We want a mini FPV racing quadcopter for people who already own our video goggles and want to race round the living room or the garden. It's the 85 mm class, measured diagonally between motor centres. With the propellers turning it should stay inside a 130 mm square and 70 mm of height, and weigh under 65 g ready to fly. Full throttle has to lift at least twice its own weight. In a race it should average about 24 W and last 0.09 h, so a bit over five minutes.

It must take the flight packs we already sell: 3.7 V, 600 mAh, 25 x 43 x 7 mm, 14.5 g, with a small two-pole plug of 2 mm pitch. The picture goes to our goggles, which are analogue, 5.8 GHz, 40 channels, 25 mW at most. Pilots want to see at least 130 degrees. They also tune the thing from a laptop, so a micro-USB lead with a plug body 10.6 wide and 8.5 high has to go in without taking anything apart. These get crashed all day. Propellers must swap without tools, a thumb pressing 25 N anywhere on top mustn't crack it, and I'd like it to survive a 1 m fall onto a hard floor.

This is a cheap product, 10,000 a year, made for us under contract by a small model-aircraft shop that also builds electronics. They have no carbon fibre, and their finest router cutter is 1 mm. We restyle the frame every season, so I don't want to pay for a new frame mould each time.

---

**What sizes a 63 g racer**

I reckon with 63 g, or 0.62 N. Twice that is 1.24 N of thrust, about 0.31 N from each rotor. The pack holds 0.6 Ah x 3.7 V = 2.2 Wh, and 24 W for 0.09 h takes 2.16 Wh of it, so there is no energy to spare for a heavy frame.

Flight loads are tiny. I take 0.35 N up on each motor. Handling and crashes set the structure: a 25 N thumb on top, and falls.

**A square of plates on edge**

The class fixes the motors on a 60 mm square (60 x 1.414 = 84.9 mm). A moulded frame would be cheap per piece but needs a new tool each season, so the frame is routed from sheet.

One flat sheet with four arms is the simplest. But a 1.5 x 7.8 mm strip on edge is (7.8/1.5)² = 27 times as stiff against lift as the same strip lying flat. Arms on edge in an X would cross in the middle, where the boards and pack must go. Four plates in a square leave 58.5 mm clear inside, and their ends form the feet.

The plates are 1.5 mm glass-epoxy laminate, 85.4 mm long and 17 mm high. The glass wears the cutters, and its dust must be drawn off. They cross in glued half-laps with 1.7 mm slots. The two cross plates slot from below and the two side rails from above, so the rails slide up last. Inside corners have a radius of at least 0.55 mm for the 1 mm cutter, and the slots have reliefs so that square edges seat.

Suppose one plate took a motor's whole 0.35 N. The 2 mm strips beside the rail's 13 mm cut-out would then see about 0.175 x 6.5 / (1.5 x 2²/6) = 1.1 MPa in bending.

**Four rotors without gears**

Brushless motors would need six switches each, 24 in all. Brushed ones need four. For a cheap product I choose 8.5 x 20 mm coreless brushed motors, driving the propellers directly.

The propellers are 55 mm, which leaves 5 mm between neighbouring discs; at 60 mm they would touch. Diagonal pairs turn the same way, so torque cancels in a hover.

The motor gives 0.64 mN m per ampere and has 0.57 ohm. At full throttle it draws 2.8 A, which leaves 3.7 - 2.8 x 0.57 = 2.1 V. That matches the back voltage at 30,000 rpm, 3,142 rad/s x 0.64 mV s = 2.0 V. I expect 33 g of lift there. At 20,700 rpm it is 33 x (20.7/30)² = 15.7 g, or 63 g from four, which is a hover.

The rated point is 1.2 mN m at 2.2 A, of which about 0.3 A only covers friction, so full throttle is for bursts. For running up from a hover I allow 2 mN m and 3.4 A for 0.15 s. The controller ramps the throttle to keep to that: a sudden step on a full cell could draw up to (4.2 - 1.39) / 0.57 = 4.9 A, nearly all of the 5 A that each switch is rated for. A motor jammed in a crash draws 4.2 / 0.57 = 7.4 A, so the controller must cut it off at once or the switches must grow.

Two bronze bushes, 12.9 mm apart between centres, carry the shaft. Thrust lifts the commutator disc against the flush ends of the lower bush and the magnet after 0.5 mm of float.

Each can stands on a crossing. A bought rubber grommet with an 8 mm bore stretches over it, and four fingers, two on each plate, reach into the grommet's groove.

The propellers are moulded in nylon, with 0.36 mm blunt edges that the melt can fill. Three crush ribs at 0.94 mm grip the 1 mm shaft with an estimated 20 to 35 N: far above the thrust, yet still a hand's pull.

**Where the pack goes**

The posts of the central cage leave 20.7 mm between them, too narrow for a 25 mm pack. It therefore hangs under the floor plate in a rubber band over four hooks. The pack clears the ground by 1 mm and the band by only 0.1 mm.

**The cage**

The floor plate is 1 mm laminate with four tabs glued into the cross plates. Four 3.3 mm aluminium posts, turned and tapped M2, carry a removable top plate.

The top plate is 1.5 mm. With 25 N on a 2.6 mm side strip beside a 19.4 mm window, bending in the strip is 25 x 19.4/8 / (2.6 x 1.5²/6) = 62 MPa. At 1 mm it would be 140 MPa before the bending of the whole plate is added, which leaves too little in hand for a crash.

**Getting a USB plug over the rear plate**

The flight controller lies on two foam pads 3 mm thick. A low socket would put the plug body 3 mm into the rear plate. A socket on a 3.5 mm riser has its axis 17.7 mm above the ground, so the body passes about 0.3 mm over the plate. The pack is unplugged and the battery leads swing aside first.

**A camera that keeps its angle**

Two boards stand one behind the other, joined by pin headers. The front one carries the sensor and a 150 degree M8 lens in a moulded ABS holder; the rear one is the transmitter. They lean back 9 degrees, so the view is level when the craft pitches forward by as much.

Foam tape alone would let the angle wander. The rear board therefore stands on two tenons in the floor plate, and the root of its tab lies in two notches of the top plate. In a level hit on a flat wall the propellers strike first, then the side rails, which reach about 2.5 mm further forward than the lens.

The antenna is a three-lobed cloverleaf, stamped and folded from brass strip. It is circularly polarised, so the picture holds when the craft rolls, where a straight wire would fade. Its coaxial stem passes the blade tips with over 3.5 mm to spare.

**Wires**

No wire crosses a turning joint. Motor leads run from the inner side of each can to the edges of the controller. The video unit is fed from a 5 V converter, because the cell sags under throttle. There is no switch: pulling the plug stops everything. That puts a hand below the blades, so the controller first stops and locks the motors by radio, and keeps them locked when a pack is plugged in.

**Assembly and service**

1. Screw the posts to the floor plate, add the cross plates, slide the rails up, and glue.
2. Fit grommets and motors, then the controller with its leads already soldered.
3. Lower the finished video unit into its slots.
4. Slide the top plate in from behind, its open slot passing round the stem, drop it over the tab and fit four screws.
5. Press on the propellers, then band and plug in the pack.

For repairs, the propellers and four screws come off and the top plate slides out backwards. The glued frame is replaced whole.

**Check against the brief**

- 85 mm class: met, 84.9 mm.
- 130 mm square: met, 115 mm.
- 70 mm height: met, about 60 mm to the antenna's lobes.
- Under 65 g: to be weighed. The pieces come to about 60 g, of which the glass-epoxy plates are 13 g, and the leads and the parts on the boards add perhaps 3 g, which makes 63 g. A cap on the antenna, at perhaps 2 g, would use up the rest, and guards, stronger feet or a heavier plug would then take it over. As much must come off elsewhere, say from the 0.8 g grommets.
- Twice its weight: to be tested; 4 x 33 / 63 = 2.1 expected, and 132 / 65 = 2.03 with a cap on the antenna. Above 132 / 2 = 66 g it would miss. The voltage lost in cell, plug and leads at 12 A isn't in this and has to be worked out.
- 24 W for 0.09 h: missed. 6.5 A x 3.7 V = 24 W, and 0.6 Ah / 6.5 A = 0.092 h, but only with the pack run flat. A reserve above 0.6 - 6.5 x 0.09 = 0.015 Ah misses the time, and the controller lands the craft with a fifth of the charge left, before the cell is harmed. That gives 0.48 / 6.5 = 0.074 h, nearly four and a half minutes, so would a shorter race do?
- Existing packs: missed for now. They fit, but the plug is listed for 2 A and carries 6.5 A in a race and 12 A at full throttle. The controller caps the current at what the plug bears, and a heating test must find how much that is. If it is too little to race or to lift twice the weight, the packs already sold won't do: would you sell new ones with a heavier plug?
- Goggles: to be tested. The transmitter is built for the 40 channels and set to 25 mW at most. The antenna's match must be checked, and again under a cap. Is your goggles' antenna circular, and of which hand? The opposite hand would lose most of the signal.
- 130 degrees: to be tested. The lens sees 150 degrees, but the front propellers sweep through the upper sides of the picture. If the 150 runs corner to corner, a 4:3 picture is only about 150 x 0.8 = 120 degrees wide and needs a wider lens.
- USB: to be tested. The plug clears the plate by a nominal 0.3 mm, which the soft foam under the board could take up. Then the rear plate must be cut lower.
- Propellers without tools: grip to be tested.
- 25 N thumb: missed on the antenna, whose thin brass lobes would bend, and to be tested on the plates. Missed on the blades too: 25 N at 15 mm from the hub's axis puts 25 x 15 / 0.098 = 3,800 MPa into the 1 mm shaft. They need a guard, or would you exempt them? In phenolic laminate, which is cheaper but doesn't bear 140 MPa, I estimate that a side strip of the top plate would break at about 31 N, with the bending of the whole plate added. A thumb over the front posts also puts about 105 MPa into the floor plate beside its front windows, and more if it bears on one post alone, which would be doubtful in phenolic. All six plates are therefore glass-epoxy laminate, which bears over 300 MPa in bending: the side strip then takes at least 31 x 300 / 140 = 66 N.
- 1 m fall: missed, on one foot or upside down on the thin antenna. The laminate is brittle. I estimate that a phenolic foot would break at about 20 N sideways, and a glass-epoxy one at 20 x 300 / 140 = 43 N or somewhat more. The fall brings 0.62 N x 1 m = 0.62 J, which at 43 N takes 0.62 / 43 = 14 mm of give, and a foot doesn't have that: drop tests must size the feet. The bare pouch, 1 mm up, would hit the floor once they give, so it needs a guard or taller feet. The antenna needs a removable plastic cap that stands on the top plate, clear of the blades, because the soft stem would fold under a fall or a thumb. Its legs between the propeller discs, its hold on the plate and its strength have still to be worked out.
- Cost: not costed. Whether the shop can rout 6 x 10,000 = 60,000 plates a year has to be worked out too.

Two more weak spots: only 1.1 mm of top plate remains beside each camera notch, and the motion sensor may run near its temperature limit if the motors are run hard in still, hot air. The windows must end further from the notches, and the sensor's temperature has to be measured.

**Hot plug, short race, bare antenna**

The model that follows has no heavier plug, no cap on the antenna, no guard for blades or pack and no feet sized by drop tests. These and the short race hold up its release.

design.py (build123d, millimetres) builds the pieces and their assembly, and ends with product, the parts list, where each made piece names the folder of its shop programs. Its other words: bodies: what moves as one, the first standing still; joins: how the copies of a body hold; joints: a tree, each at 0 in the pose drawn; flexible: thin and springy; cables: drawn only; order: each copy with the way it comes from, and how far; show: about six seconds of the product at work; in_place: wound, tied or threaded where it sits; yearly: how many are made in a year; spec: the ratings, loads, sizes and flows of such a product; drives: what moves each axis; balances: it walks, flies, swims or balances. Part 1 of 2:

FILE: design.py
import math

from build123d import *


BOTTOM = (Align.CENTER, Align.CENTER, Align.MIN)
TOP = (Align.CENTER, Align.CENTER, Align.MAX)

# Rotors: place, hand (1 turns anticlockwise seen from above) and where the blades point
ARM = 30
ROTORS = {
    "rear right": (-ARM, ARM, -1, 39),
    "front right": (-ARM, -ARM, 1, 121),
    "front left": (ARM, -ARM, -1, 58),
    "rear left": (ARM, ARM, 1, 131),
}

# Upright plates: x along the plate from its middle, y up from the feet
UPRIGHT_T = 1.5
CORNER_R = 0.55  # inside corners and reliefs for the 1 mm router
RELIEF = 0.35  # a relief's centre lies so far inside its corner, each way
BEAM_LOW, BEAM_HIGH = 5.4, 13.2
UPRIGHT_H = 17
FOOT_EDGE = [(10.5, BEAM_LOW), (20.3, 4), (24, 0), (35.6, 0), (42.7, 14), (37.8, UPRIGHT_H)]
SHOULDER_EDGE = [(22, UPRIGHT_H), (16.3, BEAM_HIGH)]
SEAT_Z = 10.5  # the motor stands on the crossing
JOINT_PLAY = 0.2  # in laps and tab slots, filled by the glue
LAP_W = UPRIGHT_T + JOINT_PLAY
LAP_Z = SEAT_Z / 2
SCROLL = [  # corners: share of the length from the inner end, height, radius
    (0, 7.4, 0.8), (0.18, 7.4, 0.7), (0.18, 9.45, 0.6), (0.33, 9.45, 0.7), (0.41, 7.7, 1.8), (0.68, 7.2, 4.5), (1, 8.1, 2), (1, 11.1, 1.3),
    (0.7, 11.1, CORNER_R), (0.7, 9.9, CORNER_R), (0.82, 9.9, 0.3), (0.82, 8.55, 0.9), (0.57, 8.55, 0.8), (0.5, 10.7, 1.6), (0.22, 10.7, 3), (0, 9.7, 1.6),
]
CROSS_SCROLL, RAIL_SCROLL = (12.7, 21.7), (7.4, 20.4)
PENTAGON_R, PENTAGON_Z = 2.3, 8.9

# Cage: floor plate, posts and top plate
FLAT_T = 1
ROOF_T = 1.5
FLOOR_Z = 8
DECK_Z = FLOOR_Z + FLAT_T
POST_D, POST_L = 3.3, 19.5
POST_X, POST_Y = 12, 23
POST_THREAD_L = 5
POST_DRILL_D, POST_DRILL_L = 1.6, 6.5
POST_CHAMFER = 0.15
ROOF_Z = DECK_Z + POST_L
EAR_R = 2.1
SCREW_HOLE_D = 2.2
CAGE_HALF = 11
TAB_X, TAB_W = 7.1, 5
TAB_RELIEF_H = 1.8
FLOOR_HALF = 10.5
FLOOR_END = ARM - UPRIGHT_T / 2
HOOK_Y = 12
HOOK = [(FLOOR_HALF, 1.1), (11.9, 1.1), (12.5, 1.7), (13.7, 1.7)]  # half of one hook, about its middle
FLOOR_WINDOWS = [[(1, 21.5), (7.5, 21.5), (7.5, 26.5), (1, 26.5)], [(1, -12), (1, -18.5), (7.5, -18.5), (7.5, -12)]]  # they end short of the foam pads and the camera's slots
ROOF_END, ROOF_SLOT = 30.5, 3.1
ROOF_EDGE = [(0, -7), (ROOF_SLOT, -7), (ROOF_SLOT, -24.5), (5, -ROOF_END), (8.8, -ROOF_END), (CAGE_HALF, -24.5), (CAGE_HALF, 24.5), (9.3, ROOF_END), (0, ROOF_END)]
ROOF_WINDOWS = [
    [(1, 9.6), (8.3, 3.2), (8.3, 22.5), (6.8, 27.2), (1, 27.2)],
    [(1, 3.2), (1, -1.8), (5.4, -6), (5.4, -22.8), (6.9, -25.4), (8.4, -22.8), (8.4, -3.4)],
]

# Button head screw M2 x 5, after ISO 7380
SCREW_D, SCREW_PITCH, SCREW_L = 2, 0.4, 5
SCREW_HEAD_D, SCREW_HEAD_H, SCREW_KEY = 3.6, 1.3, 1.3

# Grommet for a 12 mm hole in a 1.5 mm panel; the motor stretches its bore
GROMMET_GROOVE_D, GROMMET_GROOVE, GROMMET_BORE = 12, 1.5, 8
GROMMET_FLANGES = {1: (15.2, 3.2), -1: (14.6, 2.3)}  # upper and lower: diameter and height
GROMMET_Z = UPRIGHT_H - GROMMET_GROOVE / 2
POCKET = [(6, UPRIGHT_H), (6, 15.5), (7.4, 15.5), (7.4, 14.3), (5.9, 13.1), (4.5, 13.1), (4.5, SEAT_Z)]  # radius and height round the grommet and can

# Coreless motor 8.5 x 20 with a 1 x 5 shaft; its top face is z = 0
MOTOR_D, MOTOR_L = 8.5, 20
SHAFT_D, SHAFT_OUT = 1, 5
MOTOR_TOP = SEAT_Z + MOTOR_L
NOSE_D, NOSE_H = 2.6, 0.4
VENT_D, VENT_R = 0.9, 2.8
CRIMP_Z, CRIMP_W, CRIMP_DEPTH = -18.9, 0.6, 0.15  # the seam above the end cap
CAN_WALL = 0.4
TUBE_BORE, TUBE_L = 2, 14.5
BUSH_L, BUSH_PLAY = 2, 0.04
MAGNET_D, MAGNET_L = 6.1, 13
WINDING_OD, WINDING_ID, WINDING_L = 7.4, 6.4, 14.5
DISC_Z, DISC_T = -16, 1
COMMUTATOR_D, COMMUTATOR_L = 1.8, 2.5
CAP_T = 1
BRUSH_T, BRUSH_H, BRUSH_L, BRUSH_POST = 0.1, 0.8, 3, 1.2
LEAD_OUT = [(2.6, 1.4), (1.4, 2.6)]  # where the leads leave the end cap, toward the frame's middle

# Propeller, 55 mm; the hub's lower end is z = 0
PROP_D = 55
HUB_D, HUB_H, HUB_EDGE = 3.6, 7, 0.3
HUB_Z = 31.5
PROP_BORE, PROP_BORE_L, PROP_LEAD_IN = 1.1, 4, 0.3
GRIP_D, GRIP_RIBS, GRIP_RIB_W = 0.94, 3, 0.2  # narrow crush ribs in the bore, which go on the 1 mm motor shaft with 20 to 35 N
BLADE_LAND = 0.36  # blunt edges that the melt can fill
BLADE = [  # radius, half chord, height of the leading and the trailing edge; then thickness and camber
    (0.9, 1.4, 5.9, 3.2, 1.4, 0.1),
    (4.7, 2.55, 5.9, 3.3, 1.1, 0.15),
    (8.5, 3.35, 5.9, 3.45, 0.95, 0.2),
    (12.3, 3.85, 5.85, 3.6, 0.85, 0.2),
    (16.1, 4.05, 5.8, 3.75, 0.8, 0.2),
    (19.9, 3.95, 5.7, 3.9, 0.75, 0.15),
    (23.7, 3.5, 5.6, 4.1, 0.7, 0.1),
    (27.7, 2.7, 5.5, 4.35, 0.7, 0.1),
]
TIP_ROUND = [(25, -4), (26.9, -2.5), (PROP_D / 2, 0)]

# Flight controller and its tape
FC_W, FC_L, FC_T, FC_CORNER = 20, 33, 1, 1
FC_Y = 4.5
FC_PAD = (11.5, 7, 3)
FC_PAD_Y = (-12.5, 12.8)  # on the board, where its underside has no parts
FC_Z = DECK_Z + FC_PAD[2]
PIN_PITCH = 1.27
ROW_X, ROW_Y, ROW_PINS, ROW_HOLE = 8.9, -6.7, 7, 0.65
BATTERY_PADS, BATTERY_HOLE = {"+": (-7.3, 14.7), "-": (7.3, 14.7)}, 1.3
WIRE_HOLE = 0.7
MOTOR_PAD_X = 8.8
MOTOR_PAD_Y = {"front": (5.4, 3.5), "rear": (13, 11.1)}  # plus, switched minus
VIDEO_PADS = {"+": (-5.8, 5.8), "-": (5.8, 5.8)}
AERIAL_PAD = (8.6, -15)

# Micro-USB B socket on a riser, so that a plug's body of 10.6 x 8.5 passes over the rear plate; the foot of its mouth is the origin
USB_Y = FC_L / 2 + 0.5
USB_SHELL, USB_RISER = (7.5, 5, 2.45), 3.5
USB_MOUTH, USB_MOUTH_CORNER, USB_TONGUE = (6.9, 4.2, 1.85), 0.75, (5, 3, 0.6)  # USB 2.0 Micro-B
USB_LEGS, USB_LEG_D, USB_LEG_L, USB_LEG_HOLE = [(x, y) for x in (-3, 3) for y in (-1.8, -4)], 0.6, 0.9, 0.8
USB_PINS, USB_PITCH, USB_TAIL = 5, 0.65, (0.25, 1, 0.15)

# Video unit: x across, y up the boards, z forward from the camera board's face
CAMERA_AT, CAMERA_TILT = (0, -24.5, 10.9), 9
CAMERA_PAD, CAMERA_PAD_Y = (20.4, 5, 2), -24.7
VIDEO_W, VIDEO_H, VIDEO_T, VIDEO_CORNER = 20, 17, 0.8, 0.5
BOARD_GAP = 2.5
TX_Z = -2 * VIDEO_T - BOARD_GAP
HEADER_X, HEADER_Y, HEADER_PINS, HEADER_PIN, HEADER_HOLE, HEADER_W = 8.4, 7.4, 3, 0.4, 0.65, 2.1
TX_TAB_W, TX_TOP, TX_NOTCH_W, TX_NOTCH_H = 5.4, 21, 2, 3.4
TX_FOOT, TX_HEAD = -0.6, 18  # the rear board fills the height of the cage
TENON_X, TENON_W, TENON_END, TENON_SLOT = 5.5, 3, -2.2, 1.1  # it stands in two slots of the floor plate
KEY_W, KEY_TOP, KEY_SLOT = 7.4, 19.8, 1.2  # and the root of its tab lies in two notches of the top plate, which sets the tilt
TX_SUPPLY_PADS = {"+": (-8.4, 3), "-": (-6.5, 3)}
LUG_X, LUG_Y, LUG_D, LUG_HOLE, LUG_SLOPE = 12.5, 7.4, 4.2, 2, 45  # the rear board's two ears, with plated holes
LENS_Y = VIDEO_H / 2
HOLDER_W, HOLDER_H, HOLDER_WALL, HOLDER_CORNER = 12.4, 3.2, 1, 0.6
BOSS_D, BOSS_H = 9.8, 7.4
PEG_D, PEG_L, PEG_AT, PEG_HOLE = 0.9, 0.7, 5.3, 1.1
HOLDER_DRAFT, HOLDER_BLEND = 1, 0.5
LENS_THREAD, LENS_PITCH = 8, 0.5  # M8 x 0.5 board lens mount
LENS_BACK, LENS_FRONT = 3.6, 16.5
BEZEL_D, BEZEL_L, BEZEL_MOUTH, GLASS_D = 9.8, 3, 7.6, 4
STACK_D = 5.4
LOCK_W, LOCK_L = 0.8, 1.4  # the bead of glue round the lens

# Antenna: z up the stem from the underside of the cloverleaf's ring
STEM_L = 15.5  # from the transmitter's tab
JACKET_D, BRAID_D, DIELECTRIC_D, CORE_D = 2.4, 1.9, 1.5, 0.5  # RG316
STEM_Z = VIDEO_T + CORE_D / 2  # the braid lies in the tab's notch, and the core on the board's face
BRAID_UP, DIELECTRIC_UP, CORE_UP = 0.8, 3, 6.5
BRAID_DOWN, DIELECTRIC_DOWN, CORE_DOWN = 2.5, 3.2, 5.1  # stripped in steps, from the top of the tab
LEAF_T, LEAF_W, LEAF_R, LEAF_CORNER = 0.3, 1, 13, 2.5
RING_D, RING_HOLE = 3.6, 2
LOBES, LOBE_SWEEP = 3, 96  # spoke, bow and leg are about 47 long, which resonates at 5.8 GHz
LEG_END, LEG_END_TURN = 2.7, 86
LOBE_RISE, LOBE_SKEW, LOBE_FOOT = 45, 20, 1.2  # the fold: its angle, its slant to the spoke, its distance from the spoke
LEAF_BEND_R, LEAF_K = 0.3, 0.38
LEAF_TURN = 3
BEAD_D, BEAD_Z = 3, 4.5
STEM_SOLDER = (4.8, 2.3, 1.5)
FEED_SOLDER = (1, 1.4, 0.8)
GROUND_Y, FEED_Y = 19.5, 16.5  # their pads on the transmitter

# Battery, band and plugs
CELL, CELL_EDGE = (25, 40, 7), 2.4
CELL_Z = FLOOR_Z - CELL[2]
TAB_WRAP = (19, 3, 4)  # the cell's two tabs under their tape
BAND_D = 1
BAND_X, BAND_Y = 11.2, 13.6  # in the hooks' necks, behind their barbs
SOCKET, SOCKET_WING, SOCKET_HORN = (11, 6.4, 4.4), (6, 8.6, 1.6), (1.2, 1.1)  # Molex 51006, 2 mm pitch
BARB_WINDOW, LATCH_SLOT = (1.6, 0.8, 2), (3.2, 1, 2)
PLUG, PLUG_IN, PLUG_PITCH = (8, 4.6, 3), 5, 2  # Molex 51005
SOCKET_AT = (3.5, 40, 0)  # its mouth, behind the rear plate

# Leads; no bend has a radius under three diameters
THIN_LEAD, THICK_LEAD, AERIAL_D = 0.8, 1.5, 0.5
COLLAR_D, COLLAR_TIP_D, COLLAR_H = 3, 2.1, 1.5  # strain relief where the battery leads leave the controller
CELL_LEAD_X = 7.5
AERIAL_TIP = (3.6, 18, 20.2)  # a quarter wave from its pad
LEAD_RUNS = {  # each motor's plus and switched lead: outward, toward its own end of the frame, and up
    "rear right": [[(24, 28.2, 6.9), (20.1, 27.4, 9.1), (19, 26.2, 14.5), (16.8, 22.8, 16.9), (13.6, 19.8, 16.9), (10.6, 18, 16.2)],
                   [(25.7, 26.6, 7), (21.8, 25.3, 8.6), (19.9, 24.3, 13.5), (17, 21.5, 15.9), (14, 18.3, 16.6), (10.7, 16.3, 16.2)]],
    "front right": [[(25.7, 27, 6.9), (17.4, 18.2, 12.6), (12, 12, 14.6), (10.2, 0, 15.9), (9.4, -7.4, 16.6)],
                    [(27.1, 25.8, 7), (18.4, 17.2, 12.1), (12.8, 11, 13.5), (11.6, 1.3, 15.6), (10.6, -5.8, 16.9)]],
    "front left": [[(25.7, 27.1, 6.9), (17.4, 18.2, 12.6), (14, 12, 14.4), (11.6, 0, 15.7), (9.9, -7.5, 16.7)],
                   [(27.1, 25.8, 7), (18.4, 17.2, 12.1), (14.8, 11, 13.1), (11.2, 1.9, 14.9), (9.4, -5.5, 16.6)]],
    "rear left": [[(25.7, 27.1, 7.1), (19.6, 22.1, 9.7), (16.8, 19.3, 12.8), (14.2, 18.1, 15.9), (11.2, 17.6, 16.2)],
                  [(27, 25.8, 7), (20.2, 20.9, 9.7), (16.9, 17.5, 12.8), (14.2, 16.3, 15.9), (11.2, 15.8, 16.2)]],
}
CELL_RUNS = {"+": [(9.5, 26.5, 4.5), (12.3, 30.6, 4), (13.4, 34.8, 2.8), (11.1, 39.6, 2.1)], "-": [(7.8, 27.1, 4.1), (10.9, 31.1, 3.2), (11.6, 33.2, 2.9), (10.4, 37.2, 2.4)]}
SOCKET_RUNS = {"+": [(-6.4, 21.5, 19.6), (-2.8, 30.8, 20.3), (-1.2, 38, 15.6), (-1.5, 48.2, 12.7), (-10.9, 52.4, 8), (-13.8, 45.8, 3.7)],  # with the pack unplugged, both swing aside for a USB plug
               "-": [(6.9, 21.6, 19.6), (4.7, 32.9, 19.9), (2.4, 40.6, 14.4), (-0.1, 49.5, 7.6), (-9.9, 52.6, 2.6), (-14, 44.4, 1.5)]}
VIDEO_RUNS = {"+": [(-6.7, 8, 16.6), (-8.2, 3, 17.5), (-8.4, -10, 16)], "-": [(3.9, 8.7, 16.8), (-4, 0, 17.6), (-6.5, -10, 16)]}
AERIAL_RUN = [(8.3, -8.3, 16.3), (7, -2, 17.3), (4.8, 8, 19.2)]


def flipped(points):
    """The other half of a symmetric outline, in the same sense of travel."""
    return [(-x, y) for x, y in reversed(points) if x]


def whole(half):
    return [p for p in half if p[0]] + flipped(half)


def routed(sketch):
    """The outline with every inside corner rounded to suit the cutter."""
    face, corners = sketch.faces()[0], []
    for corner in face.vertices():
        at = Vector(corner)
        inside = sum(face.is_inside(at + Vector(0.05, 0, 0).rotate(Axis.Z, 15 * k + 3)) for k in range(24))
        if inside > 13:
            corners.append(corner)
    return face.fillet_2d(CORNER_R, corners)


def scroll(inner, outer):
    """A cut-out like an S on its side, between two distances from the plate's middle."""
    corners = [(inner + share * (outer - inner), z) for share, z, _ in SCROLL]
    with BuildSketch() as cut:
        Polygon(*corners, align=None)
        for corner, (_, _, radius) in zip(corners, SCROLL):
            fillet(cut.vertices().sort_by_distance(corner)[0], radius)
    return cut.face()


def upright_outline(lap_way):
    """A plate on edge with a foot and a motor pocket at each end; its half-laps open downward (-1) or upward (1)."""
    outer = [(ARM + r, z) for r, z in POCKET]
    inner = [(ARM - r, z) for r, z in reversed(POCKET)]
    with BuildSketch() as blank:
        Polygon(*whole(FOOT_EDGE + outer + inner + SHOULDER_EDGE), align=None)
    with BuildSketch() as outline:
        add(routed(blank.sketch))
        with Locations((-ARM, LAP_Z), (ARM, LAP_Z)):
            with Locations((0, lap_way * SEAT_Z / 2)):
                Rectangle(LAP_W, SEAT_Z, mode=Mode.SUBTRACT)
            with Locations(*[(side * (LAP_W / 2 - RELIEF), lap_way * RELIEF) for side in (-1, 1)]):
                Circle(CORNER_R, mode=Mode.SUBTRACT)
    return outline.sketch


def make_cross_plate():
    cut = scroll(*CROSS_SCROLL)
    with BuildPart() as plate:
        with BuildSketch():
            add(upright_outline(-1))
            add([cut, cut.mirror(Plane.YZ)], mode=Mode.SUBTRACT)
            with Locations((-TAB_X, FLOOR_Z + FLAT_T / 2), (TAB_X, FLOOR_Z + FLAT_T / 2)):
                Rectangle(TAB_W + JOINT_PLAY - 2 * CORNER_R, FLAT_T + JOINT_PLAY, mode=Mode.SUBTRACT)
                with GridLocations(TAB_W + JOINT_PLAY - 2 * CORNER_R, 0, 2, 1):
                    SlotOverall(TAB_RELIEF_H, 2 * CORNER_R, rotation=90, mode=Mode.SUBTRACT)
        extrude(amount=UPRIGHT_T, dir=(0, 0, 1))
    return plate.part


def make_side_rail():
    cut = scroll(*RAIL_SCROLL)
    with BuildSketch() as pentagon:
        with Locations((0, PENTAGON_Z)):
            RegularPolygon(PENTAGON_R, 5, rotation=90)
        fillet(pentagon.vertices(), CORNER_R)
    with BuildPart() as rail:
        with BuildSketch():
            add(upright_outline(1))
            add([cut, cut.mirror(Plane.YZ), pentagon.face()], mode=Mode.SUBTRACT)
        extrude(amount=UPRIGHT_T, dir=(0, 0, 1))
    return rail.part


def cage_outline(half, windows):
    """A flat plate with an ear at each post, and its windows on both sides of the spine."""
    with BuildSketch() as outline:
        Polygon(*whole(half), align=None)
        with GridLocations(2 * POST_X, 2 * POST_Y, 2, 2):
            Circle(EAR_R)
        for window in windows:
            Polygon(*window, align=None, mode=Mode.SUBTRACT)
            Polygon(*flipped(window), align=None, mode=Mode.SUBTRACT)
    return routed(outline.sketch)


def transmitter_y(z):
    """Where the middle of the leaning transmitter board passes the height z."""
    tilt = math.radians(CAMERA_TILT)
    return CAMERA_AT[1] + (z - CAMERA_AT[2]) * math.tan(tilt) - (TX_Z + VIDEO_T / 2) / math.cos(tilt)


def make_floor_plate():
    hooks = [point for y in (-HOOK_Y, HOOK_Y) for point in [(x, y - w) for x, w in HOOK] + [(x, y + w) for x, w in reversed(HOOK)]]  # the left pair
    with BuildPart() as plate:
        with BuildSketch():
            add(cage_outline([(FLOOR_HALF + 1, -FLOOR_END), (FLOOR_HALF, -POST_Y), *hooks, (FLOOR_HALF, POST_Y), (FLOOR_HALF + 1, FLOOR_END)], FLOOR_WINDOWS))
            with GridLocations(2 * TAB_X, 2 * ARM, 2, 2):
                Rectangle(TAB_W, UPRIGHT_T)
            with Locations(*[(x + side * (TAB_W / 2 + RELIEF), end * (FLOOR_END + RELIEF)) for x in (-TAB_X, TAB_X) for side in (-1, 1) for end in (-1, 1)]):
                Circle(CORNER_R, mode=Mode.SUBTRACT)
            with Locations(*[(x, transmitter_y(FLOOR_Z + FLAT_T / 2)) for x in (-TENON_X, TENON_X)]):
                SlotCenterToCenter(TENON_W, TENON_SLOT, mode=Mode.SUBTRACT)
        extrude(amount=FLAT_T, dir=(0, 0, 1))
        with GridLocations(2 * POST_X, 2 * POST_Y, 2, 2):
            Hole(SCREW_HOLE_D / 2)
    return plate.part


def make_top_plate():
    with BuildPart() as plate:
        with BuildSketch():
            add(cage_outline(ROOF_EDGE, ROOF_WINDOWS))
            with Locations((0, transmitter_y(ROOF_Z + ROOF_T / 2))):
                SlotCenterToCenter(KEY_W, KEY_SLOT, mode=Mode.SUBTRACT)
        extrude(amount=ROOF_T, dir=(0, 0, 1))
        with GridLocations(2 * POST_X, 2 * POST_Y, 2, 2):
            Hole(SCREW_HOLE_D / 2)
    return plate.part


def make_post():
    point = POST_DRILL_D / 2 / math.tan(math.radians(59))
    end = [(0, POST_DRILL_L + point), (POST_DRILL_D / 2, POST_DRILL_L), (POST_DRILL_D / 2, POST_THREAD_L), (SCREW_D / 2, POST_THREAD_L), (SCREW_D / 2, 0),
           (POST_D / 2 - POST_CHAMFER, 0), (POST_D / 2, POST_CHAMFER)]
    with BuildPart() as post:
        with BuildSketch(Plane.XZ):
            Polygon(*end, *[(r, POST_L - z) for r, z in reversed(end)], align=None)
        revolve(axis=Axis.Z)
    return post.part


def make_screw():
    rim, crown = SCREW_HEAD_D / 2, SCREW_KEY * 0.65
    with BuildPart() as screw:
        with BuildSketch(Plane.XZ):
            with BuildLine():
                Polyline((crown, SCREW_HEAD_H), (0, SCREW_HEAD_H), (0, -SCREW_L), (SCREW_D / 2 - 0.2, -SCREW_L), (SCREW_D / 2, 0.2 - SCREW_L), (SCREW_D / 2, 0), (rim, 0), (rim, 0.25))
                RadiusArc((rim, 0.25), (crown, SCREW_HEAD_H), -2)
            make_face()
        revolve(axis=Axis.Z)
        with BuildSketch(Plane.XY.offset(SCREW_HEAD_H)):
            RegularPolygon(SCREW_KEY / 2, 6, major_radius=False)
        extrude(amount=-0.9, mode=Mode.SUBTRACT)
    return screw.part


def make_grommet():
    bore, groove = GROMMET_BORE / 2, GROMMET_GROOVE / 2
    with BuildPart() as grommet:
        with BuildSketch(Plane.XZ):
            with BuildLine():
                for way, (diameter, height) in GROMMET_FLANGES.items():
                    crown, rim = (bore + 0.6, way * (groove + height)), (diameter / 2, way * (groove + 0.5))
                    Polyline((bore, 0), (bore, crown[1]), crown)
                    RadiusArc(crown, rim, way * 4.6)
                    Polyline(rim, (rim[0] - 0.2, way * groove), (GROMMET_GROOVE_D / 2, way * groove), (GROMMET_GROOVE_D / 2, 0))
            make_face()
        revolve(axis=Axis.Z)
    return grommet.part


def sleeve(outside, inside, low, high):
    with BuildPart() as part:
        with BuildSketch(Plane.XY.offset(low)):
            Circle(outside / 2)
            Circle(inside / 2, mode=Mode.SUBTRACT)
        extrude(amount=high - low)
    return part.part


def make_motor_can():
    with BuildPart() as can:
        Cylinder(MOTOR_D / 2, MOTOR_L, align=TOP)
        fillet(can.edges().sort_by(Axis.Z)[-1], 0.6)
        with Locations((0, 0, -CAN_WALL)):
            Cylinder(MOTOR_D / 2 - CAN_WALL, MOTOR_L, align=TOP, mode=Mode.SUBTRACT)
        with Locations((0, 0, NOSE_H)):
            Cylinder(NOSE_D / 2, TUBE_L + NOSE_H, align=TOP)
        Hole(TUBE_BORE / 2)
        with PolarLocations(VENT_R, 4):
            Hole(VENT_D / 2)
        with Locations((0, 0, CRIMP_Z)):
            Torus((MOTOR_D + CRIMP_W) / 2 - CRIMP_DEPTH, CRIMP_W / 2, mode=Mode.SUBTRACT)
    return can.part


def make_motor_bush():
    return sleeve(TUBE_BORE, SHAFT_D + BUSH_PLAY, 0, BUSH_L)


def make_motor_magnet():
    return sleeve(MAGNET_D, NOSE_D, -TUBE_L, MAGNET_L - TUBE_L)


def make_motor_winding():
    return sleeve(WINDING_OD, WINDING_ID, DISC_Z, DISC_Z + WINDING_L)


def make_motor_commutator():
    with BuildPart() as commutator:
        with Locations((0, 0, DISC_Z)):
            Cylinder(WINDING_ID / 2, DISC_T, align=BOTTOM)
            Cylinder(COMMUTATOR_D / 2, COMMUTATOR_L, align=TOP)
        Hole(SHAFT_D / 2, MOTOR_L)
    return commutator.part


def make_motor_shaft():
    with BuildPart() as shaft:
        with Locations((0, 0, SHAFT_OUT)):
            Cylinder(SHAFT_D / 2, SHAFT_OUT + MOTOR_L - CAP_T - BUSH_PLAY, align=TOP)
        chamfer(shaft.edges().filter_by(GeomType.CIRCLE), 0.15)
    return shaft.part


def make_motor_cap():
    with BuildPart() as cap:
        with Locations((0, 0, -MOTOR_L)):
            Cylinder(MOTOR_D / 2 - CAN_WALL, CAP_T, align=BOTTOM)
        with BuildSketch(Plane.XY.offset(CAP_T - MOTOR_L)):
            with PolarLocations(0, 2):
                with Locations((BRUSH_L - BRUSH_POST / 2, COMMUTATOR_D / 2)):
                    Rectangle(BRUSH_POST, BRUSH_POST)
        extrude(amount=2)
    return cap.part


def make_motor_brush():
    with BuildPart() as brush:
        with Locations((BRUSH_L / 2 - BRUSH_POST, (COMMUTATOR_D + BRUSH_T) / 2, DISC_Z - COMMUTATOR_L + BRUSH_H)):
            Box(BRUSH_L, BRUSH_T, BRUSH_H)
    return brush.part


def propeller(hand):
    """Two twisted blades on a closed hub; the leading edge of the blade along +x lies toward hand * y."""
    with BuildPart() as blade:
        for radius, half, lead, trail, thick, camber in BLADE:
            middle = (lead + trail) / 2 + camber
            with BuildSketch(Plane.YZ.offset(radius)):
                with BuildLine():
                    for side in (1, -1):
                        ThreePointArc((hand * half, lead + side * BLADE_LAND / 2), (0, middle + side * thick / 2), (-hand * half, trail + side * BLADE_LAND / 2))
                    for y, z in ((hand * half, lead), (-hand * half, trail)):
                        Line((y, z - BLADE_LAND / 2), (y, z + BLADE_LAND / 2))
                make_face()
        loft()
        with BuildSketch():
            with BuildLine():
                corner = ThreePointArc(*[(x, hand * y) for x, y in TIP_ROUND])
                tip = CenterArc((0, 0), PROP_D / 2, 0, hand * 12)
                Polyline(tip @ 1, (0, hand * 6), (0, -hand * 6), corner @ 0)
            make_face()
        extrude(amount=HUB_H, dir=(0, 0, 1), mode=Mode.INTERSECT)
    with BuildPart() as prop:
        Cylinder(HUB_D / 2, HUB_H, align=BOTTOM, rotation=(0, 0, 90))
        fillet(prop.edges().filter_by(GeomType.CIRCLE), HUB_EDGE)
        with PolarLocations(0, 2):
            add(blade.part)
        with BuildSketch():
            Circle(PROP_BORE / 2)
            with PolarLocations(GRIP_D / 2, GRIP_RIBS):
                Rectangle(PROP_BORE, GRIP_RIB_W, align=(Align.MIN, Align.CENTER), mode=Mode.SUBTRACT)
        extrude(amount=PROP_BORE_L, mode=Mode.SUBTRACT)
        Cone(GRIP_D / 2 + PROP_LEAD_IN, GRIP_D / 2 - 0.1, PROP_LEAD_IN + 0.1, align=BOTTOM, mode=Mode.SUBTRACT)
    return prop.part


def make_propeller_ccw():
    return propeller(1)


def make_propeller_cw():
    return propeller(-1)


def motor_pads(name):
    """The controller's plus and switched pad for one rotor."""
    return [(math.copysign(MOTOR_PAD_X, ROTORS[name][0]), y) for y in MOTOR_PAD_Y[name.split()[0]]]


def make_flight_controller():
    with BuildPart() as board:
        with BuildSketch():
            RectangleRounded(FC_W, FC_L, FC_CORNER)
            with Locations((-ROW_X, ROW_Y), (ROW_X, ROW_Y)):
                with GridLocations(0, PIN_PITCH, 1, ROW_PINS):
                    Circle(ROW_HOLE / 2, mode=Mode.SUBTRACT)
            with Locations(*BATTERY_PADS.values()):
                Circle(BATTERY_HOLE / 2, mode=Mode.SUBTRACT)
            with Locations(*[pad for name in ROTORS for pad in motor_pads(name)], *VIDEO_PADS.values(), AERIAL_PAD):
                Circle(WIRE_HOLE / 2, mode=Mode.SUBTRACT)
            with Locations(*[(x, USB_Y + y) for x, y in USB_LEGS]):
                Circle(USB_LEG_HOLE / 2, mode=Mode.SUBTRACT)
        extrude(amount=FC_T)
    return board.part


def make_usb_socket():
    width, depth, height = USB_SHELL
    behind = (Align.CENTER, Align.MAX, Align.MIN)
    with BuildPart() as socket:
        Box(width, depth, USB_RISER + height, align=behind)
        fillet(socket.edges().filter_by(Axis.Y).group_by(Axis.Z)[-1], 0.5)
        with BuildSketch(Plane.XZ) as mouth:
            with Locations((0, USB_RISER + height / 2)):
                Rectangle(USB_MOUTH[0], USB_MOUTH[2])
            chamfer(mouth.vertices().group_by(Axis.Y)[0], USB_MOUTH_CORNER)
        extrude(amount=USB_MOUTH[1], dir=(0, -1, 0), mode=Mode.SUBTRACT)
        with Locations((0, USB_TONGUE[1] - USB_MOUTH[1], USB_RISER + height / 2)):
            Box(*USB_TONGUE, align=behind)
        with Locations(*USB_LEGS):
            Cylinder(USB_LEG_D / 2, USB_LEG_L, align=TOP)
        with Locations((0, -depth)):
            with GridLocations(USB_PITCH, 0, USB_PINS, 1):
                Box(*USB_TAIL, align=behind)
    return socket.part


def make_lead_collar():
    with BuildPart() as collar:
        Cone(COLLAR_D / 2, COLLAR_TIP_D / 2, COLLAR_H, align=BOTTOM)
        Hole(THICK_LEAD / 2)
    return collar.part


def foam_pad(width, length, thickness):
    with BuildPart() as pad:
        with BuildSketch():
            RectangleRounded(width, length, 1)
        extrude(amount=thickness)
    return pad.part


def make_controller_pad():
    return foam_pad(*FC_PAD)


def make_camera_pad():
    return foam_pad(*CAMERA_PAD)


def video_outline(foot=0, head=VIDEO_H):
    with BuildSketch() as outline:
        with Locations((0, (head + foot) / 2)):
            RectangleRounded(VIDEO_W, head - foot, VIDEO_CORNER)
        with Locations((-HEADER_X, HEADER_Y), (HEADER_X, HEADER_Y)):
            with GridLocations(0, PIN_PITCH, 1, HEADER_PINS):
                Circle(HEADER_HOLE / 2, mode=Mode.SUBTRACT)
    return outline.sketch


def make_camera_board():
    with BuildPart() as board:
        with BuildSketch():
            add(video_outline())
            with Locations((-PEG_AT, LENS_Y - PEG_AT), (PEG_AT, LENS_Y + PEG_AT)):
                Circle(PEG_HOLE / 2, mode=Mode.SUBTRACT)
        extrude(amount=VIDEO_T)
    return board.part


def make_transmitter_board():
    edge, slope = VIDEO_W / 2, math.radians(LUG_SLOPE)
    x, y = LUG_X + LUG_D / 2 * math.sin(slope), LUG_Y + LUG_D / 2 * math.cos(slope)
    web = [(edge, LUG_Y - LUG_D / 2), (LUG_X, LUG_Y - LUG_D / 2), (x, y), (edge, y + (x - edge) * math.tan(slope))]
    with BuildSketch() as outline:
        add(video_outline(TX_FOOT, TX_HEAD))
        with Locations((-TENON_X, TENON_END), (TENON_X, TENON_END)):
            Rectangle(TENON_W, TX_FOOT - TENON_END, align=(Align.CENTER, Align.MIN))
        with Locations((0, TX_HEAD)):
            Rectangle(KEY_W, KEY_TOP - TX_HEAD, align=(Align.CENTER, Align.MIN))
            Rectangle(TX_TAB_W, TX_TOP - TX_HEAD, align=(Align.CENTER, Align.MIN))
        with Locations((0, TX_TOP)):
            Rectangle(TX_NOTCH_W, TX_NOTCH_H, align=(Align.CENTER, Align.MAX), mode=Mode.SUBTRACT)
        Polygon(*web, align=None)
        Polygon(*flipped(web), align=None)
        with Locations((-LUG_X, LUG_Y), (LUG_X, LUG_Y)):
            Circle(LUG_D / 2)
            Circle(LUG_HOLE / 2, mode=Mode.SUBTRACT)
        with Locations(*TX_SUPPLY_PADS.values()):
            Circle(WIRE_HOLE / 2, mode=Mode.SUBTRACT)
    with BuildPart() as board:
        extrude(routed(outline.sketch), amount=VIDEO_T, dir=(0, 0, 1))
    return board.part


def make_pin_header():
    with BuildPart() as header:
        Box(HEADER_W, HEADER_PINS * PIN_PITCH, BOARD_GAP)
        with GridLocations(0, PIN_PITCH, 1, HEADER_PINS):
            Box(HEADER_PIN, HEADER_PIN, BOARD_GAP + 2 * VIDEO_T + 0.8)
    return header.part


def make_lens_holder(bore=LENS_THREAD):
    with BuildPart() as holder:
        with BuildSketch():
            RectangleRounded(HOLDER_W, HOLDER_W, HOLDER_CORNER)
        extrude(amount=HOLDER_H, taper=HOLDER_DRAFT)
        with BuildSketch(Plane.XY.offset(HOLDER_H)):
            Circle(BOSS_D / 2)
        extrude(amount=BOSS_H - HOLDER_H, taper=HOLDER_DRAFT)
        fillet(holder.faces().filter_by(Plane.XY).sort_by(Axis.Z)[1].inner_wires()[0].edges(), HOLDER_BLEND)
        with BuildSketch():  # room for the sensor
            RectangleRounded(HOLDER_W - 2 * HOLDER_WALL, HOLDER_W - 2 * HOLDER_WALL, 2)
        extrude(amount=HOLDER_H - HOLDER_WALL, taper=HOLDER_DRAFT, mode=Mode.SUBTRACT)
        fillet(holder.faces().filter_by(Plane.XY).sort_by(Axis.Z)[1].edges(), HOLDER_BLEND)
        Hole(bore / 2)
        with Locations((-PEG_AT, -PEG_AT), (PEG_AT, PEG_AT)):
            Cylinder(PEG_D / 2, PEG_L, align=TOP)
    return holder.part


def make_lens_barrel():
    bezel = LENS_FRONT - BEZEL_L
    with BuildPart() as barrel:
        with BuildSketch(Plane.XZ):
            Polygon((GLASS_D / 2, LENS_FRONT - 1.6), (STACK_D / 2, LENS_FRONT - 1.6), (STACK_D / 2, LENS_BACK + 0.8), (GLASS_D / 2, LENS_BACK + 0.8), (GLASS_D / 2, LENS_BACK),
                    (LENS_THREAD / 2 - 0.3, LENS_BACK), (LENS_THREAD / 2, LENS_BACK + 0.3), (LENS_THREAD / 2, bezel), (BEZEL_D / 2, bezel), (BEZEL_D / 2, LENS_FRONT - 0.25),
                    (BEZEL_D / 2 - 0.25, LENS_FRONT), (BEZEL_MOUTH / 2, LENS_FRONT), (BEZEL_MOUTH / 2, LENS_FRONT - 0.4), (GLASS_D / 2, LENS_FRONT - 0.8), align=None)
        revolve(axis=Axis.Z)
    return barrel.part


def make_lens_glass():
    rim = (GLASS_D / 2, LENS_FRONT - 0.8)
    with BuildPart() as glass:
        with BuildSketch(Plane.XZ):
            with BuildLine():
                Polyline((0, LENS_FRONT - 0.3), (0, LENS_BACK + 0.8), (STACK_D / 2, LENS_BACK + 0.8), (STACK_D / 2, LENS_FRONT - 1.6), (GLASS_D / 2, LENS_FRONT - 1.6), rim)
                TangentArc((0, LENS_FRONT - 0.3), rim, tangent=(1, 0))
            make_face()
        revolve(axis=Axis.Z)
    return glass.part


def make_lens_lock():
    root, rim, tip = (LENS_THREAD / 2, BOSS_H), (LENS_THREAD / 2 + LOCK_W, BOSS_H), (LENS_THREAD / 2, BOSS_H + LOCK_L)
    with BuildPart() as bead:
        with BuildSketch(Plane.XZ):
            with BuildLine():
                Polyline(tip, root, rim)
                TangentArc(rim, tip, tangent=(0, 1))
            make_face()
        revolve(axis=Axis.Z)
    return bead.part


def make_stem_jacket():
    return sleeve(JACKET_D, BRAID_D, -STEM_L, 0)


def make_stem_braid():
    return sleeve(BRAID_D, DIELECTRIC_D, -STEM_L - BRAID_DOWN, BRAID_UP)


def make_stem_dielectric():
    return sleeve(DIELECTRIC_D, CORE_D, -STEM_L - DIELECTRIC_DOWN, DIELECTRIC_UP)


def make_stem_core():
    with BuildPart() as core:
        with Locations((0, 0, CORE_UP)):
            Cylinder(CORE_D / 2, CORE_UP + STEM_L + CORE_DOWN, align=TOP)
    return core.part


def fold_plane():
    """Where a lobe leaves its spoke: x along the fold, y toward the lobe."""
    return Plane((LEAF_R, LOBE_FOOT, 0), x_dir=Vector(1, 0, 0).rotate(Axis.Z, LOBE_SKEW), z_dir=(0, 0, 1))


def leaf_flat():
    """One third of the cloverleaf in the flat, in the fold's coordinates: the spoke up to the fold, and the lobe beyond it."""
    end = Vector(LEG_END, 0).rotate(Axis.Z, LEG_END_TURN)
    reach = end - Vector(LEAF_R - LEAF_CORNER, 0).rotate(Axis.Z, LOBE_SWEEP)
    turn = math.degrees(math.atan2(reach.Y, reach.X) - math.acos(LEAF_CORNER / reach.length)) % 360 - LOBE_SWEEP
    with BuildLine() as spine:
        bow = CenterArc((0, 0), LEAF_R, 0, LOBE_SWEEP)
        corner = JernArc(bow @ 1, bow % 1, LEAF_CORNER, turn)
        Line(corner @ 1, end)
    with BuildSketch() as strip:
        add(Face(spine.wire().offset_2d(LEAF_W / 2)))
        Rectangle(LEAF_R, LEAF_W, align=(Align.MIN, Align.CENTER))
    flat = fold_plane().to_local_coords(strip.face())
    with BuildSketch() as lobe:
        with Locations((0, LEAF_R)):
            Rectangle(4 * LEAF_R, 2 * LEAF_R)
        with Locations(fold_plane().to_local_coords(Vector(0, 0, 0))):
            Rectangle(LEAF_R - 1, 2 * LEAF_W, rotation=-LOBE_SKEW, align=(Align.MIN, Align.CENTER), mode=Mode.SUBTRACT)
        add(flat, mode=Mode.INTERSECT)
    lobe = max(lobe.faces(), key=lambda face: face.area)
    return (flat - lobe).faces()[0], lobe


def make_cloverleaf():
    spoke, lobe = leaf_flat()
    hinge = Axis((0, 0, LEAF_T + LEAF_BEND_R), (1, 0, 0))
    raised = extrude(lobe, amount=LEAF_T, dir=(0, 0, 1))
    with BuildPart() as third:
        extrude(spoke, amount=LEAF_T, dir=(0, 0, 1))
        revolve(raised.faces().sort_by(Axis.Y)[0], axis=hinge, revolution_arc=LOBE_RISE)
        add(raised.rotate(hinge, LOBE_RISE))
    with BuildPart() as leaf:
        Cylinder(RING_D / 2, LEAF_T, align=BOTTOM)
        with PolarLocations(0, LOBES):
            add(third.part.moved(fold_plane().location))
        Hole(RING_HOLE / 2, 1)
    return leaf.part


def make_tip_solder():
    slopes = make_cloverleaf().faces().filter_by(lambda face: abs(face.normal_at().Z - math.cos(math.radians(LOBE_RISE))) < 1e-4)
    legs = [Solid.extrude(face, (0, 0, -BEAD_D)) for face in slopes]
    core = make_stem_core()
    with BuildPart() as bead:
        with Locations((0, 0, BEAD_Z)):
            Sphere(BEAD_D / 2)
        add([*legs, core], mode=Mode.SUBTRACT)
    return bead.part


def solder_over(size, y, wire_d):
    """A mound on the transmitter's face, over one layer of the stem."""
    with BuildPart() as solder:
        with Locations((0, y, VIDEO_T)):
            Box(*size, align=BOTTOM)
        fillet(solder.edges() - solder.edges().group_by(Axis.Z)[0], 0.45 * min(size[:2]))
        with Locations((0, TX_TOP, STEM_Z)):
            Cylinder(wire_d / 2, 2 * CORE_DOWN, rotation=(90, 0, 0), mode=Mode.SUBTRACT)
    return solder.part


def make_stem_solder():
    """It joins the braid to both prongs of the transmitter's tab."""
    return solder_over(STEM_SOLDER, GROUND_Y, BRAID_D)


def make_feed_solder():
    """It joins the core to the feed pad that it lies on."""
    return solder_over(FEED_SOLDER, FEED_Y, CORE_D)


def make_battery():
    with BuildPart() as cell:
        Box(*CELL, align=BOTTOM)
        fillet(cell.edges(), CELL_EDGE)
    return cell.part


def make_battery_tab_wrap():
    with BuildPart() as wrap:
        with Locations((0, (CELL[1] + TAB_WRAP[1]) / 2, CELL[2] / 2)):
            Box(*TAB_WRAP)
        fillet(wrap.edges().filter_by(Axis.X), 0.8)
    return wrap.part


def make_battery_band():
    """It lies over both hooks of each side and passes twice under the cell."""
    r, side, high, low = BAND_D / 2, CELL[0] / 2 + BAND_D / 2 - 0.1, DECK_Z + BAND_D / 2 - 0.1, CELL_Z - BAND_D / 2 + 0.1
    quarter = [(BAND_X, BAND_Y, high), (BAND_X, BAND_Y, FLOOR_Z + r), (side, BAND_Y, FLOOR_Z - 1.5), (side, BAND_Y, CELL_Z + 1.3), (side - 1.7, BAND_Y, low)]
    half = quarter + [(-x, y, z) for x, y, z in reversed(quarter)]
    with BuildPart() as band:
        with BuildLine() as path:
            FilletPolyline(*half, *[(x, -y, z) for x, y, z in reversed(half)], radius=r + 0.1, close=True)
        with BuildSketch(path.wire() ^ 0):
            Circle(r)
        sweep(path=path.wire())
    return band.part


def make_battery_socket():
    length, width, height = SOCKET
    with BuildPart() as socket:
        Box(*SOCKET, align=(Align.MAX, Align.CENTER, Align.MIN))
        fillet(socket.edges().filter_by(Axis.X), 0.4)
        with Locations((0, 0, height / 2)):
            Box(*SOCKET_WING, align=(Align.MAX, Align.CENTER, Align.CENTER))
            with GridLocations(0, SOCKET_WING[1] - SOCKET_HORN[1], 1, 2):
                Box(*SOCKET_HORN, SOCKET_WING[2], align=(Align.MIN, Align.CENTER, Align.CENTER))
            Box(PLUG_IN, PLUG[1] - 0.04, PLUG[2] - 0.04, align=(Align.MAX, Align.CENTER, Align.CENTER), mode=Mode.SUBTRACT)
        for x, window in (((-length - PLUG_IN) / 2, BARB_WINDOW), (-PLUG_IN / 2, LATCH_SLOT)):
            with Locations((x, 0, height)):
                with GridLocations(0, PLUG_PITCH, 1, 2):
                    Box(*window, mode=Mode.SUBTRACT)
    return socket.part


def make_battery_plug():
    with BuildPart() as plug:
        Box(*PLUG, align=(Align.MIN, Align.CENTER, Align.CENTER))
        chamfer(plug.edges().group_by(Axis.X)[0], 0.3)
    return plug.part

# Where the groups stand
CONTROLLER = Pos(0, FC_Y, FC_Z)
VIDEO = Pos(CAMERA_AT) * Rot(90 - CAMERA_TILT, 0, 0)
TRANSMITTER = VIDEO * Pos(0, 0, TX_Z)
ANTENNA = TRANSMITTER * Pos(0, TX_TOP + STEM_L, STEM_Z) * Rot(-90, 0, 0) * Rot(0, 0, LEAF_TURN)
POSTS = [(x, y) for x in (-POST_X, POST_X) for y in (-POST_Y, POST_Y)]
MOTORS = [Pos(x, y, MOTOR_TOP) for x, y, _, _ in ROTORS.values()]
HUBS = {name: Pos(x, y, HUB_Z) * Rot(0, 0, angle) for name, (x, y, _, angle) in ROTORS.items()}
ON_EDGE = Rot(90, 0, 0) * Pos(0, 0, -UPRIGHT_T / 2)
PLUG_AT = Pos(SOCKET_AT) * Pos(-PLUG_IN, 0, SOCKET[2] / 2)

if __name__ == "__main__":
    cross_plate, side_rail, post, screw, grommet = make_cross_plate(), make_side_rail(), make_post(), make_screw(), make_grommet()
    can, bush, magnet, cap, brush = make_motor_can(), make_motor_bush(), make_motor_magnet(), make_motor_cap(), make_motor_brush()
    shaft, winding, commutator = make_motor_shaft(), make_motor_winding(), make_motor_commutator()
    cw, ccw, header, pad, collar = make_propeller_cw(), make_propeller_ccw(), make_pin_header(), make_controller_pad(), make_lead_collar()
    assembly = Compound(children=[
        Pos(0, 0, FLOOR_Z) * make_floor_plate(),  # Floor plate-1
        *[Pos(0, y, 0) * ON_EDGE * cross_plate for y in (-ARM, ARM)],  # Cross plate
        *[Pos(x, 0, 0) * Rot(0, 0, 90) * ON_EDGE * side_rail for x in (-ARM, ARM)],  # Side rail
        *[Pos(x, y, DECK_Z) * post for x, y in POSTS],  # Post
        Pos(0, 0, ROOF_Z) * make_top_plate(),  # Top plate-1
        *[Pos(x, y, FLOOR_Z) * Rot(180, 0, 0) * screw for x, y in POSTS],  # Post screw
        *[Pos(x, y, ROOF_Z + ROOF_T) * screw for x, y in POSTS],  # Post screw
        *[Pos(x, y, GROMMET_Z) * grommet for x, y, _, _ in ROTORS.values()],  # Motor grommet
        *[at * can for at in MOTORS],  # Motor can
        *[at * Pos(0, 0, z) * bush for at in MOTORS for z in (NOSE_H - BUSH_L, -TUBE_L)],  # Motor bush
        *[at * magnet for at in MOTORS],  # Motor magnet
        *[at * cap for at in MOTORS],  # Motor end cap
        *[at * Rot(0, 0, turn) * brush for at in MOTORS for turn in (0, 180)],  # Motor brush
        *[at * shaft for at in MOTORS],  # Motor shaft
        *[at * winding for at in MOTORS],  # Motor winding
        *[at * commutator for at in MOTORS],  # Motor commutator
        HUBS["rear right"] * cw,  # Rear propeller CW-1
        HUBS["front right"] * ccw,  # Front propeller CCW-1
        HUBS["front left"] * cw,  # Front propeller CW-1
        HUBS["rear left"] * ccw,  # Rear propeller CCW-1
        *[Pos(0, FC_Y + y, DECK_Z) * pad for y in FC_PAD_Y],  # Controller pad
        CONTROLLER * make_flight_controller(),  # Flight controller-1
        CONTROLLER * Pos(0, USB_Y, FC_T) * make_usb_socket(),  # USB socket-1
        *[CONTROLLER * Pos(*hole, FC_T) * collar for hole in BATTERY_PADS.values()],  # Lead collar
        Pos(0, CAMERA_PAD_Y, DECK_Z) * make_camera_pad(),  # Camera pad-1
        VIDEO * Pos(0, 0, -VIDEO_T) * make_camera_board(),  # Camera board-1
        TRANSMITTER * make_transmitter_board(),  # Transmitter board-1
        *[VIDEO * Pos(x, HEADER_Y, -VIDEO_T - BOARD_GAP / 2) * header for x in (-HEADER_X, HEADER_X)],  # Pin header
        VIDEO * Pos(0, LENS_Y, 0) * make_lens_holder(),  # Lens holder-1
        VIDEO * Pos(0, LENS_Y, 0) * make_lens_barrel(),  # Lens barrel-1
        VIDEO * Pos(0, LENS_Y, 0) * make_lens_glass(),  # Lens glass-1
        VIDEO * Pos(0, LENS_Y, 0) * make_lens_lock(),  # Lens lock-1
        ANTENNA * make_stem_jacket(),  # Stem jacket-1
        ANTENNA * make_stem_braid(),  # Stem braid-1
        ANTENNA * make_stem_dielectric(),  # Stem dielectric-1
        ANTENNA * make_stem_core(),  # Stem core-1
        ANTENNA * make_cloverleaf(),  # Cloverleaf antenna-1
        ANTENNA * make_tip_solder(),  # Tip solder-1
        TRANSMITTER * make_stem_solder(),  # Stem solder-1
        TRANSMITTER * make_feed_solder(),  # Feed solder-1
        Pos(0, 0, CELL_Z) * make_battery(),  # Battery-1
        Pos(0, 0, CELL_Z) * make_battery_tab_wrap(),  # Battery tab wrap-1
        make_battery_band(),  # Battery band-1
        Pos(SOCKET_AT) * make_battery_socket(),  # Battery socket-1
        PLUG_AT * make_battery_plug(),  # Battery plug-1
    ])


def spot(place, *point):
    return [round(v, 2) for v in (place * Pos(*point)).position]


def lead(diameter, colour, first, run, last, held=0):
    """A loose wire on the frame; each end is a point and the way that the wire leaves it. The first end may be held straight for a length."""
    stops = [Vector(*first[0]) + Vector(*first[1]) * held] + [Vector(*p) for p in (*run, last[0])]
    steps = [(b - a) / (b - a).length ** 2 for a, b in zip(stops, stops[1:])]
    ways = [Vector(*first[1]), *[(a + b).normalized() for a, b in zip(steps, steps[1:])], -Vector(*last[1])]
    return {"d": diameter, "finish": f"{colour} plastic", "through": [["frame", *map(list, first)]] * bool(held) + [["frame", list(p), list(way)] for p, way in zip(stops, ways)]}


def on_controller(pad):
    return spot(CONTROLLER, *pad, FC_T), UP


def motor_leads(name):
    """From the end cap out of the crossing's inner corner, and down into the controller's pads."""
    x, y, hand, _ = ROTORS[name]
    sx, sy = x / ARM, y / ARM
    colours = ("white", "black") if hand > 0 else ("red", "blue")
    return [lead(THIN_LEAD, colour, ((x - sx * u, y - sy * v, SEAT_Z), DOWN), [(sx * a, sy * b, c) for a, b, c in run], on_controller(pad))
            for colour, (u, v), run, pad in zip(colours, LEAD_OUT, LEAD_RUNS[name], motor_pads(name))]


def supply_leads(pole, colour, side):
    """One pole from the cell to its plug, from the socket to the controller, and from there to the video unit."""
    cell = ((CELL_LEAD_X + side * PLUG_PITCH / 2, CELL[1] / 2 + TAB_WRAP[1], CELL_Z + CELL[2] / 2), [0, 1, 0])
    plug = (spot(PLUG_AT, PLUG[0], side * PLUG_PITCH / 2, 0), [1, 0, 0])
    socket = (spot(Pos(SOCKET_AT), -SOCKET[0], side * PLUG_PITCH / 2, SOCKET[2] / 2), [-1, 0, 0])
    return [lead(THICK_LEAD, colour, cell, CELL_RUNS[pole], plug),
            lead(THICK_LEAD, colour, on_controller(BATTERY_PADS[pole]), SOCKET_RUNS[pole], socket, COLLAR_H),
            lead(THIN_LEAD, colour, on_controller(VIDEO_PADS[pole]), VIDEO_RUNS[pole], (spot(TRANSMITTER, *TX_SUPPLY_PADS[pole], 0), BACKWARD))]


MOTOR = "coreless motor 8.5 x 20, shaft 1, 3.7 V, 2.2 A, 53000 rpm, 60 mm leads"
FULL_RPM = 30000
LENS = "board lens M8 x 0.5, 150 degrees"
COAX = "coaxial cable RG316, 50 ohm, stripped"
PACK = "lithium polymer flight pack 702540, 3.7 V, 0.6 Ah, 20 C, 40 C in a burst, bare cell with leads"  # nothing in it can cut out in the air; it is charged off the craft
SOLDER = {"bought": "solder Sn96.5Ag3Cu0.5", "material": "tin", "finish": "tin"}
LAMINATE = {"material": "FR4", "finish": "#232323 plastic"}
PROPELLERS = ["Rear propeller CW-1", "Front propeller CCW-1", "Front propeller CW-1", "Rear propeller CCW-1"]
NUMBERS = range(1, len(ROTORS) + 1)
PADS = ["Controller pad-1", "Controller pad-2"]
COLLARS = ["Lead collar-1", "Lead collar-2"]
STEM = ["Stem jacket-1", "Stem braid-1", "Stem dielectric-1", "Stem core-1"]
UP, DOWN = [0, 0, 1], [0, 0, -1]
FORWARD, ALONG_STEM = list(Plane(VIDEO).z_dir), list(Plane(VIDEO).y_dir)
BACKWARD = [-v for v in FORWARD]


def motor_parts(k):
    return [f"Motor {part}-{k}" for part in ("can", "magnet", "end cap", "shaft", "winding", "commutator")] + [f"Motor {part}-{n}" for part in ("bush", "brush") for n in (2 * k - 1, 2 * k)]


product = {
    "name": "85 mm brushed FPV racing quadcopter",
    "yearly": 10000,
    "pieces": {
        "Floor plate": {"folder": "floor_plate", **LAMINATE},
        "Cross plate": {"folder": "cross_plate", **LAMINATE},
        "Side rail": {"folder": "side_rail", **LAMINATE},
        "Top plate": {"folder": "top_plate", **LAMINATE},
        "Post": {"folder": "post", "material": "aluminium 6061-T6", "finish": "black anodised"},
        "Post screw": {"bought": "button head socket screw M2 x 5, with thread lock patch", "material": "steel", "finish": "blackened steel", "grams": 0.18,
                       "threads": [{"male": True, "d": SCREW_D, "pitch": SCREW_PITCH, "from": [0, 0, 0], "to": [0, 0, -SCREW_L]}]},
        "Motor grommet": {"bought": "rubber motor grommet, domed, 15.2 x 7, bore 8, groove 12 x 1.5", "material": "rubber", "finish": "black rubber", "grams": 0.8},
        "Motor can": {"bought": MOTOR, "material": "steel, nickel plated", "finish": "nickel", "grams": 1.85},
        "Motor bush": {"bought": MOTOR, "material": "sintered bronze", "finish": "bronze", "grams": 0.03},
        "Motor magnet": {"bought": MOTOR, "material": "neodymium magnet", "finish": "steel", "grams": 2.05},
        "Motor end cap": {"bought": MOTOR, "material": "PA6", "finish": "black plastic", "grams": 0.06},
        "Motor brush": {"bought": MOTOR, "material": "phosphor bronze", "finish": "gold", "flexible": True},
        "Motor shaft": {"bought": MOTOR, "material": "stainless steel", "finish": "steel", "grams": 0.15},
        "Motor winding": {"bought": MOTOR, "material": "copper", "finish": "copper", "grams": 0.55},
        "Motor commutator": {"bought": MOTOR, "material": "PBT-GF30", "finish": "brass", "grams": 0.06},
        "Rear propeller CW": {"folder": "propeller_cw", "material": "PA6", "finish": "#2b2c30 plastic"},
        "Rear propeller CCW": {"folder": "propeller_ccw", "material": "PA6", "finish": "#2b2c30 plastic"},
        "Front propeller CW": {"folder": "propeller_cw", "material": "PA6", "finish": "#ff9a3c plastic"},
        "Front propeller CCW": {"folder": "propeller_ccw", "material": "PA6", "finish": "#ff9a3c plastic"},
        "Controller pad": {"folder": "controller_pad", "material": "foam", "finish": "dark grey foam"},
        "Camera pad": {"folder": "camera_pad", "material": "foam", "finish": "dark grey foam"},
        "Flight controller": {"folder": "flight_controller", "material": "FR4", "finish": "#0f4c75 plastic"},
        "USB socket": {"bought": "micro-USB B receptacle, raised type, 3.5 mm riser, through-hole shell legs", "material": "LCP in a plated shell", "finish": "nickel", "grams": 0.35},
        "Lead collar": {"bought": "neutral-cure silicone adhesive", "material": "silicone", "finish": "black rubber", "grams": 0.01},
        "Camera board": {"folder": "camera_board", "material": "FR4", "finish": "black plastic"},
        "Transmitter board": {"folder": "transmitter_board", "material": "FR4", "finish": "black plastic"},
        "Pin header": {"bought": "board stacking pin header 1 x 3, pitch 1.27", "material": "brass pins in nylon", "finish": "black plastic", "grams": 0.05},
        "Lens holder": {"folder": "lens_holder", "material": "ABS", "finish": "#15161c plastic"},
        "Lens barrel": {"bought": LENS, "material": "aluminium", "finish": "black anodised", "grams": 1.1,
                        "threads": [{"male": True, "d": LENS_THREAD, "pitch": LENS_PITCH, "from": [0, 0, LENS_FRONT - BEZEL_L], "to": [0, 0, LENS_BACK]}]},
        "Lens glass": {"bought": LENS, "material": "glass", "finish": "#1a2140 paint", "grams": 0.6},  # coated glass
        "Lens lock": {"bought": "UV-curing lens adhesive", "material": "acrylic resin", "finish": "black paint", "grams": 0.02},
        "Stem jacket": {"bought": COAX, "material": "PTFE", "finish": "#c98f7c plastic", "grams": 0.06},
        "Stem braid": {"bought": COAX, "material": "copper", "finish": "tin", "grams": 0.12},
        "Stem dielectric": {"bought": COAX, "material": "PTFE", "finish": "white plastic", "grams": 0.07},
        "Stem core": {"bought": COAX, "material": "copper", "finish": "tin", "grams": 0.04},
        "Cloverleaf antenna": {"folder": "cloverleaf", "material": "brass C260", "finish": "brass"},
        "Tip solder": {**SOLDER, "grams": 0.07},
        "Stem solder": {**SOLDER, "grams": 0.06},
        "Feed solder": {**SOLDER, "grams": 0.006},
        "Battery": {"bought": PACK, "material": "foil pouch, lithium polymer", "finish": "silver foil", "grams": 14},
        "Battery tab wrap": {"bought": PACK, "material": "polyimide tape", "finish": "yellow", "grams": 0.5},
        "Battery band": {"bought": "rubber band, 28 mm across, 1 mm cord", "material": "rubber NR", "finish": "black rubber", "grams": 0.08},  # stretched by half, it presses with about 2 N
        "Battery socket": {"bought": "wire socket Molex 51006, 2 poles, pitch 2", "material": "PA6", "finish": "white plastic", "grams": 0.35},
        "Battery plug": {"bought": "wire plug Molex 51005, 2 poles, pitch 2", "material": "PA6", "finish": "white plastic", "grams": 0.2},
    },
    "bodies": {
        "frame": ["Floor plate-1"],
        **{f"{name} rotor": [f"Motor shaft-{k}", f"Motor winding-{k}", f"Motor commutator-{k}", prop] for k, name, prop in zip(NUMBERS, ROTORS, PROPELLERS)},
    },
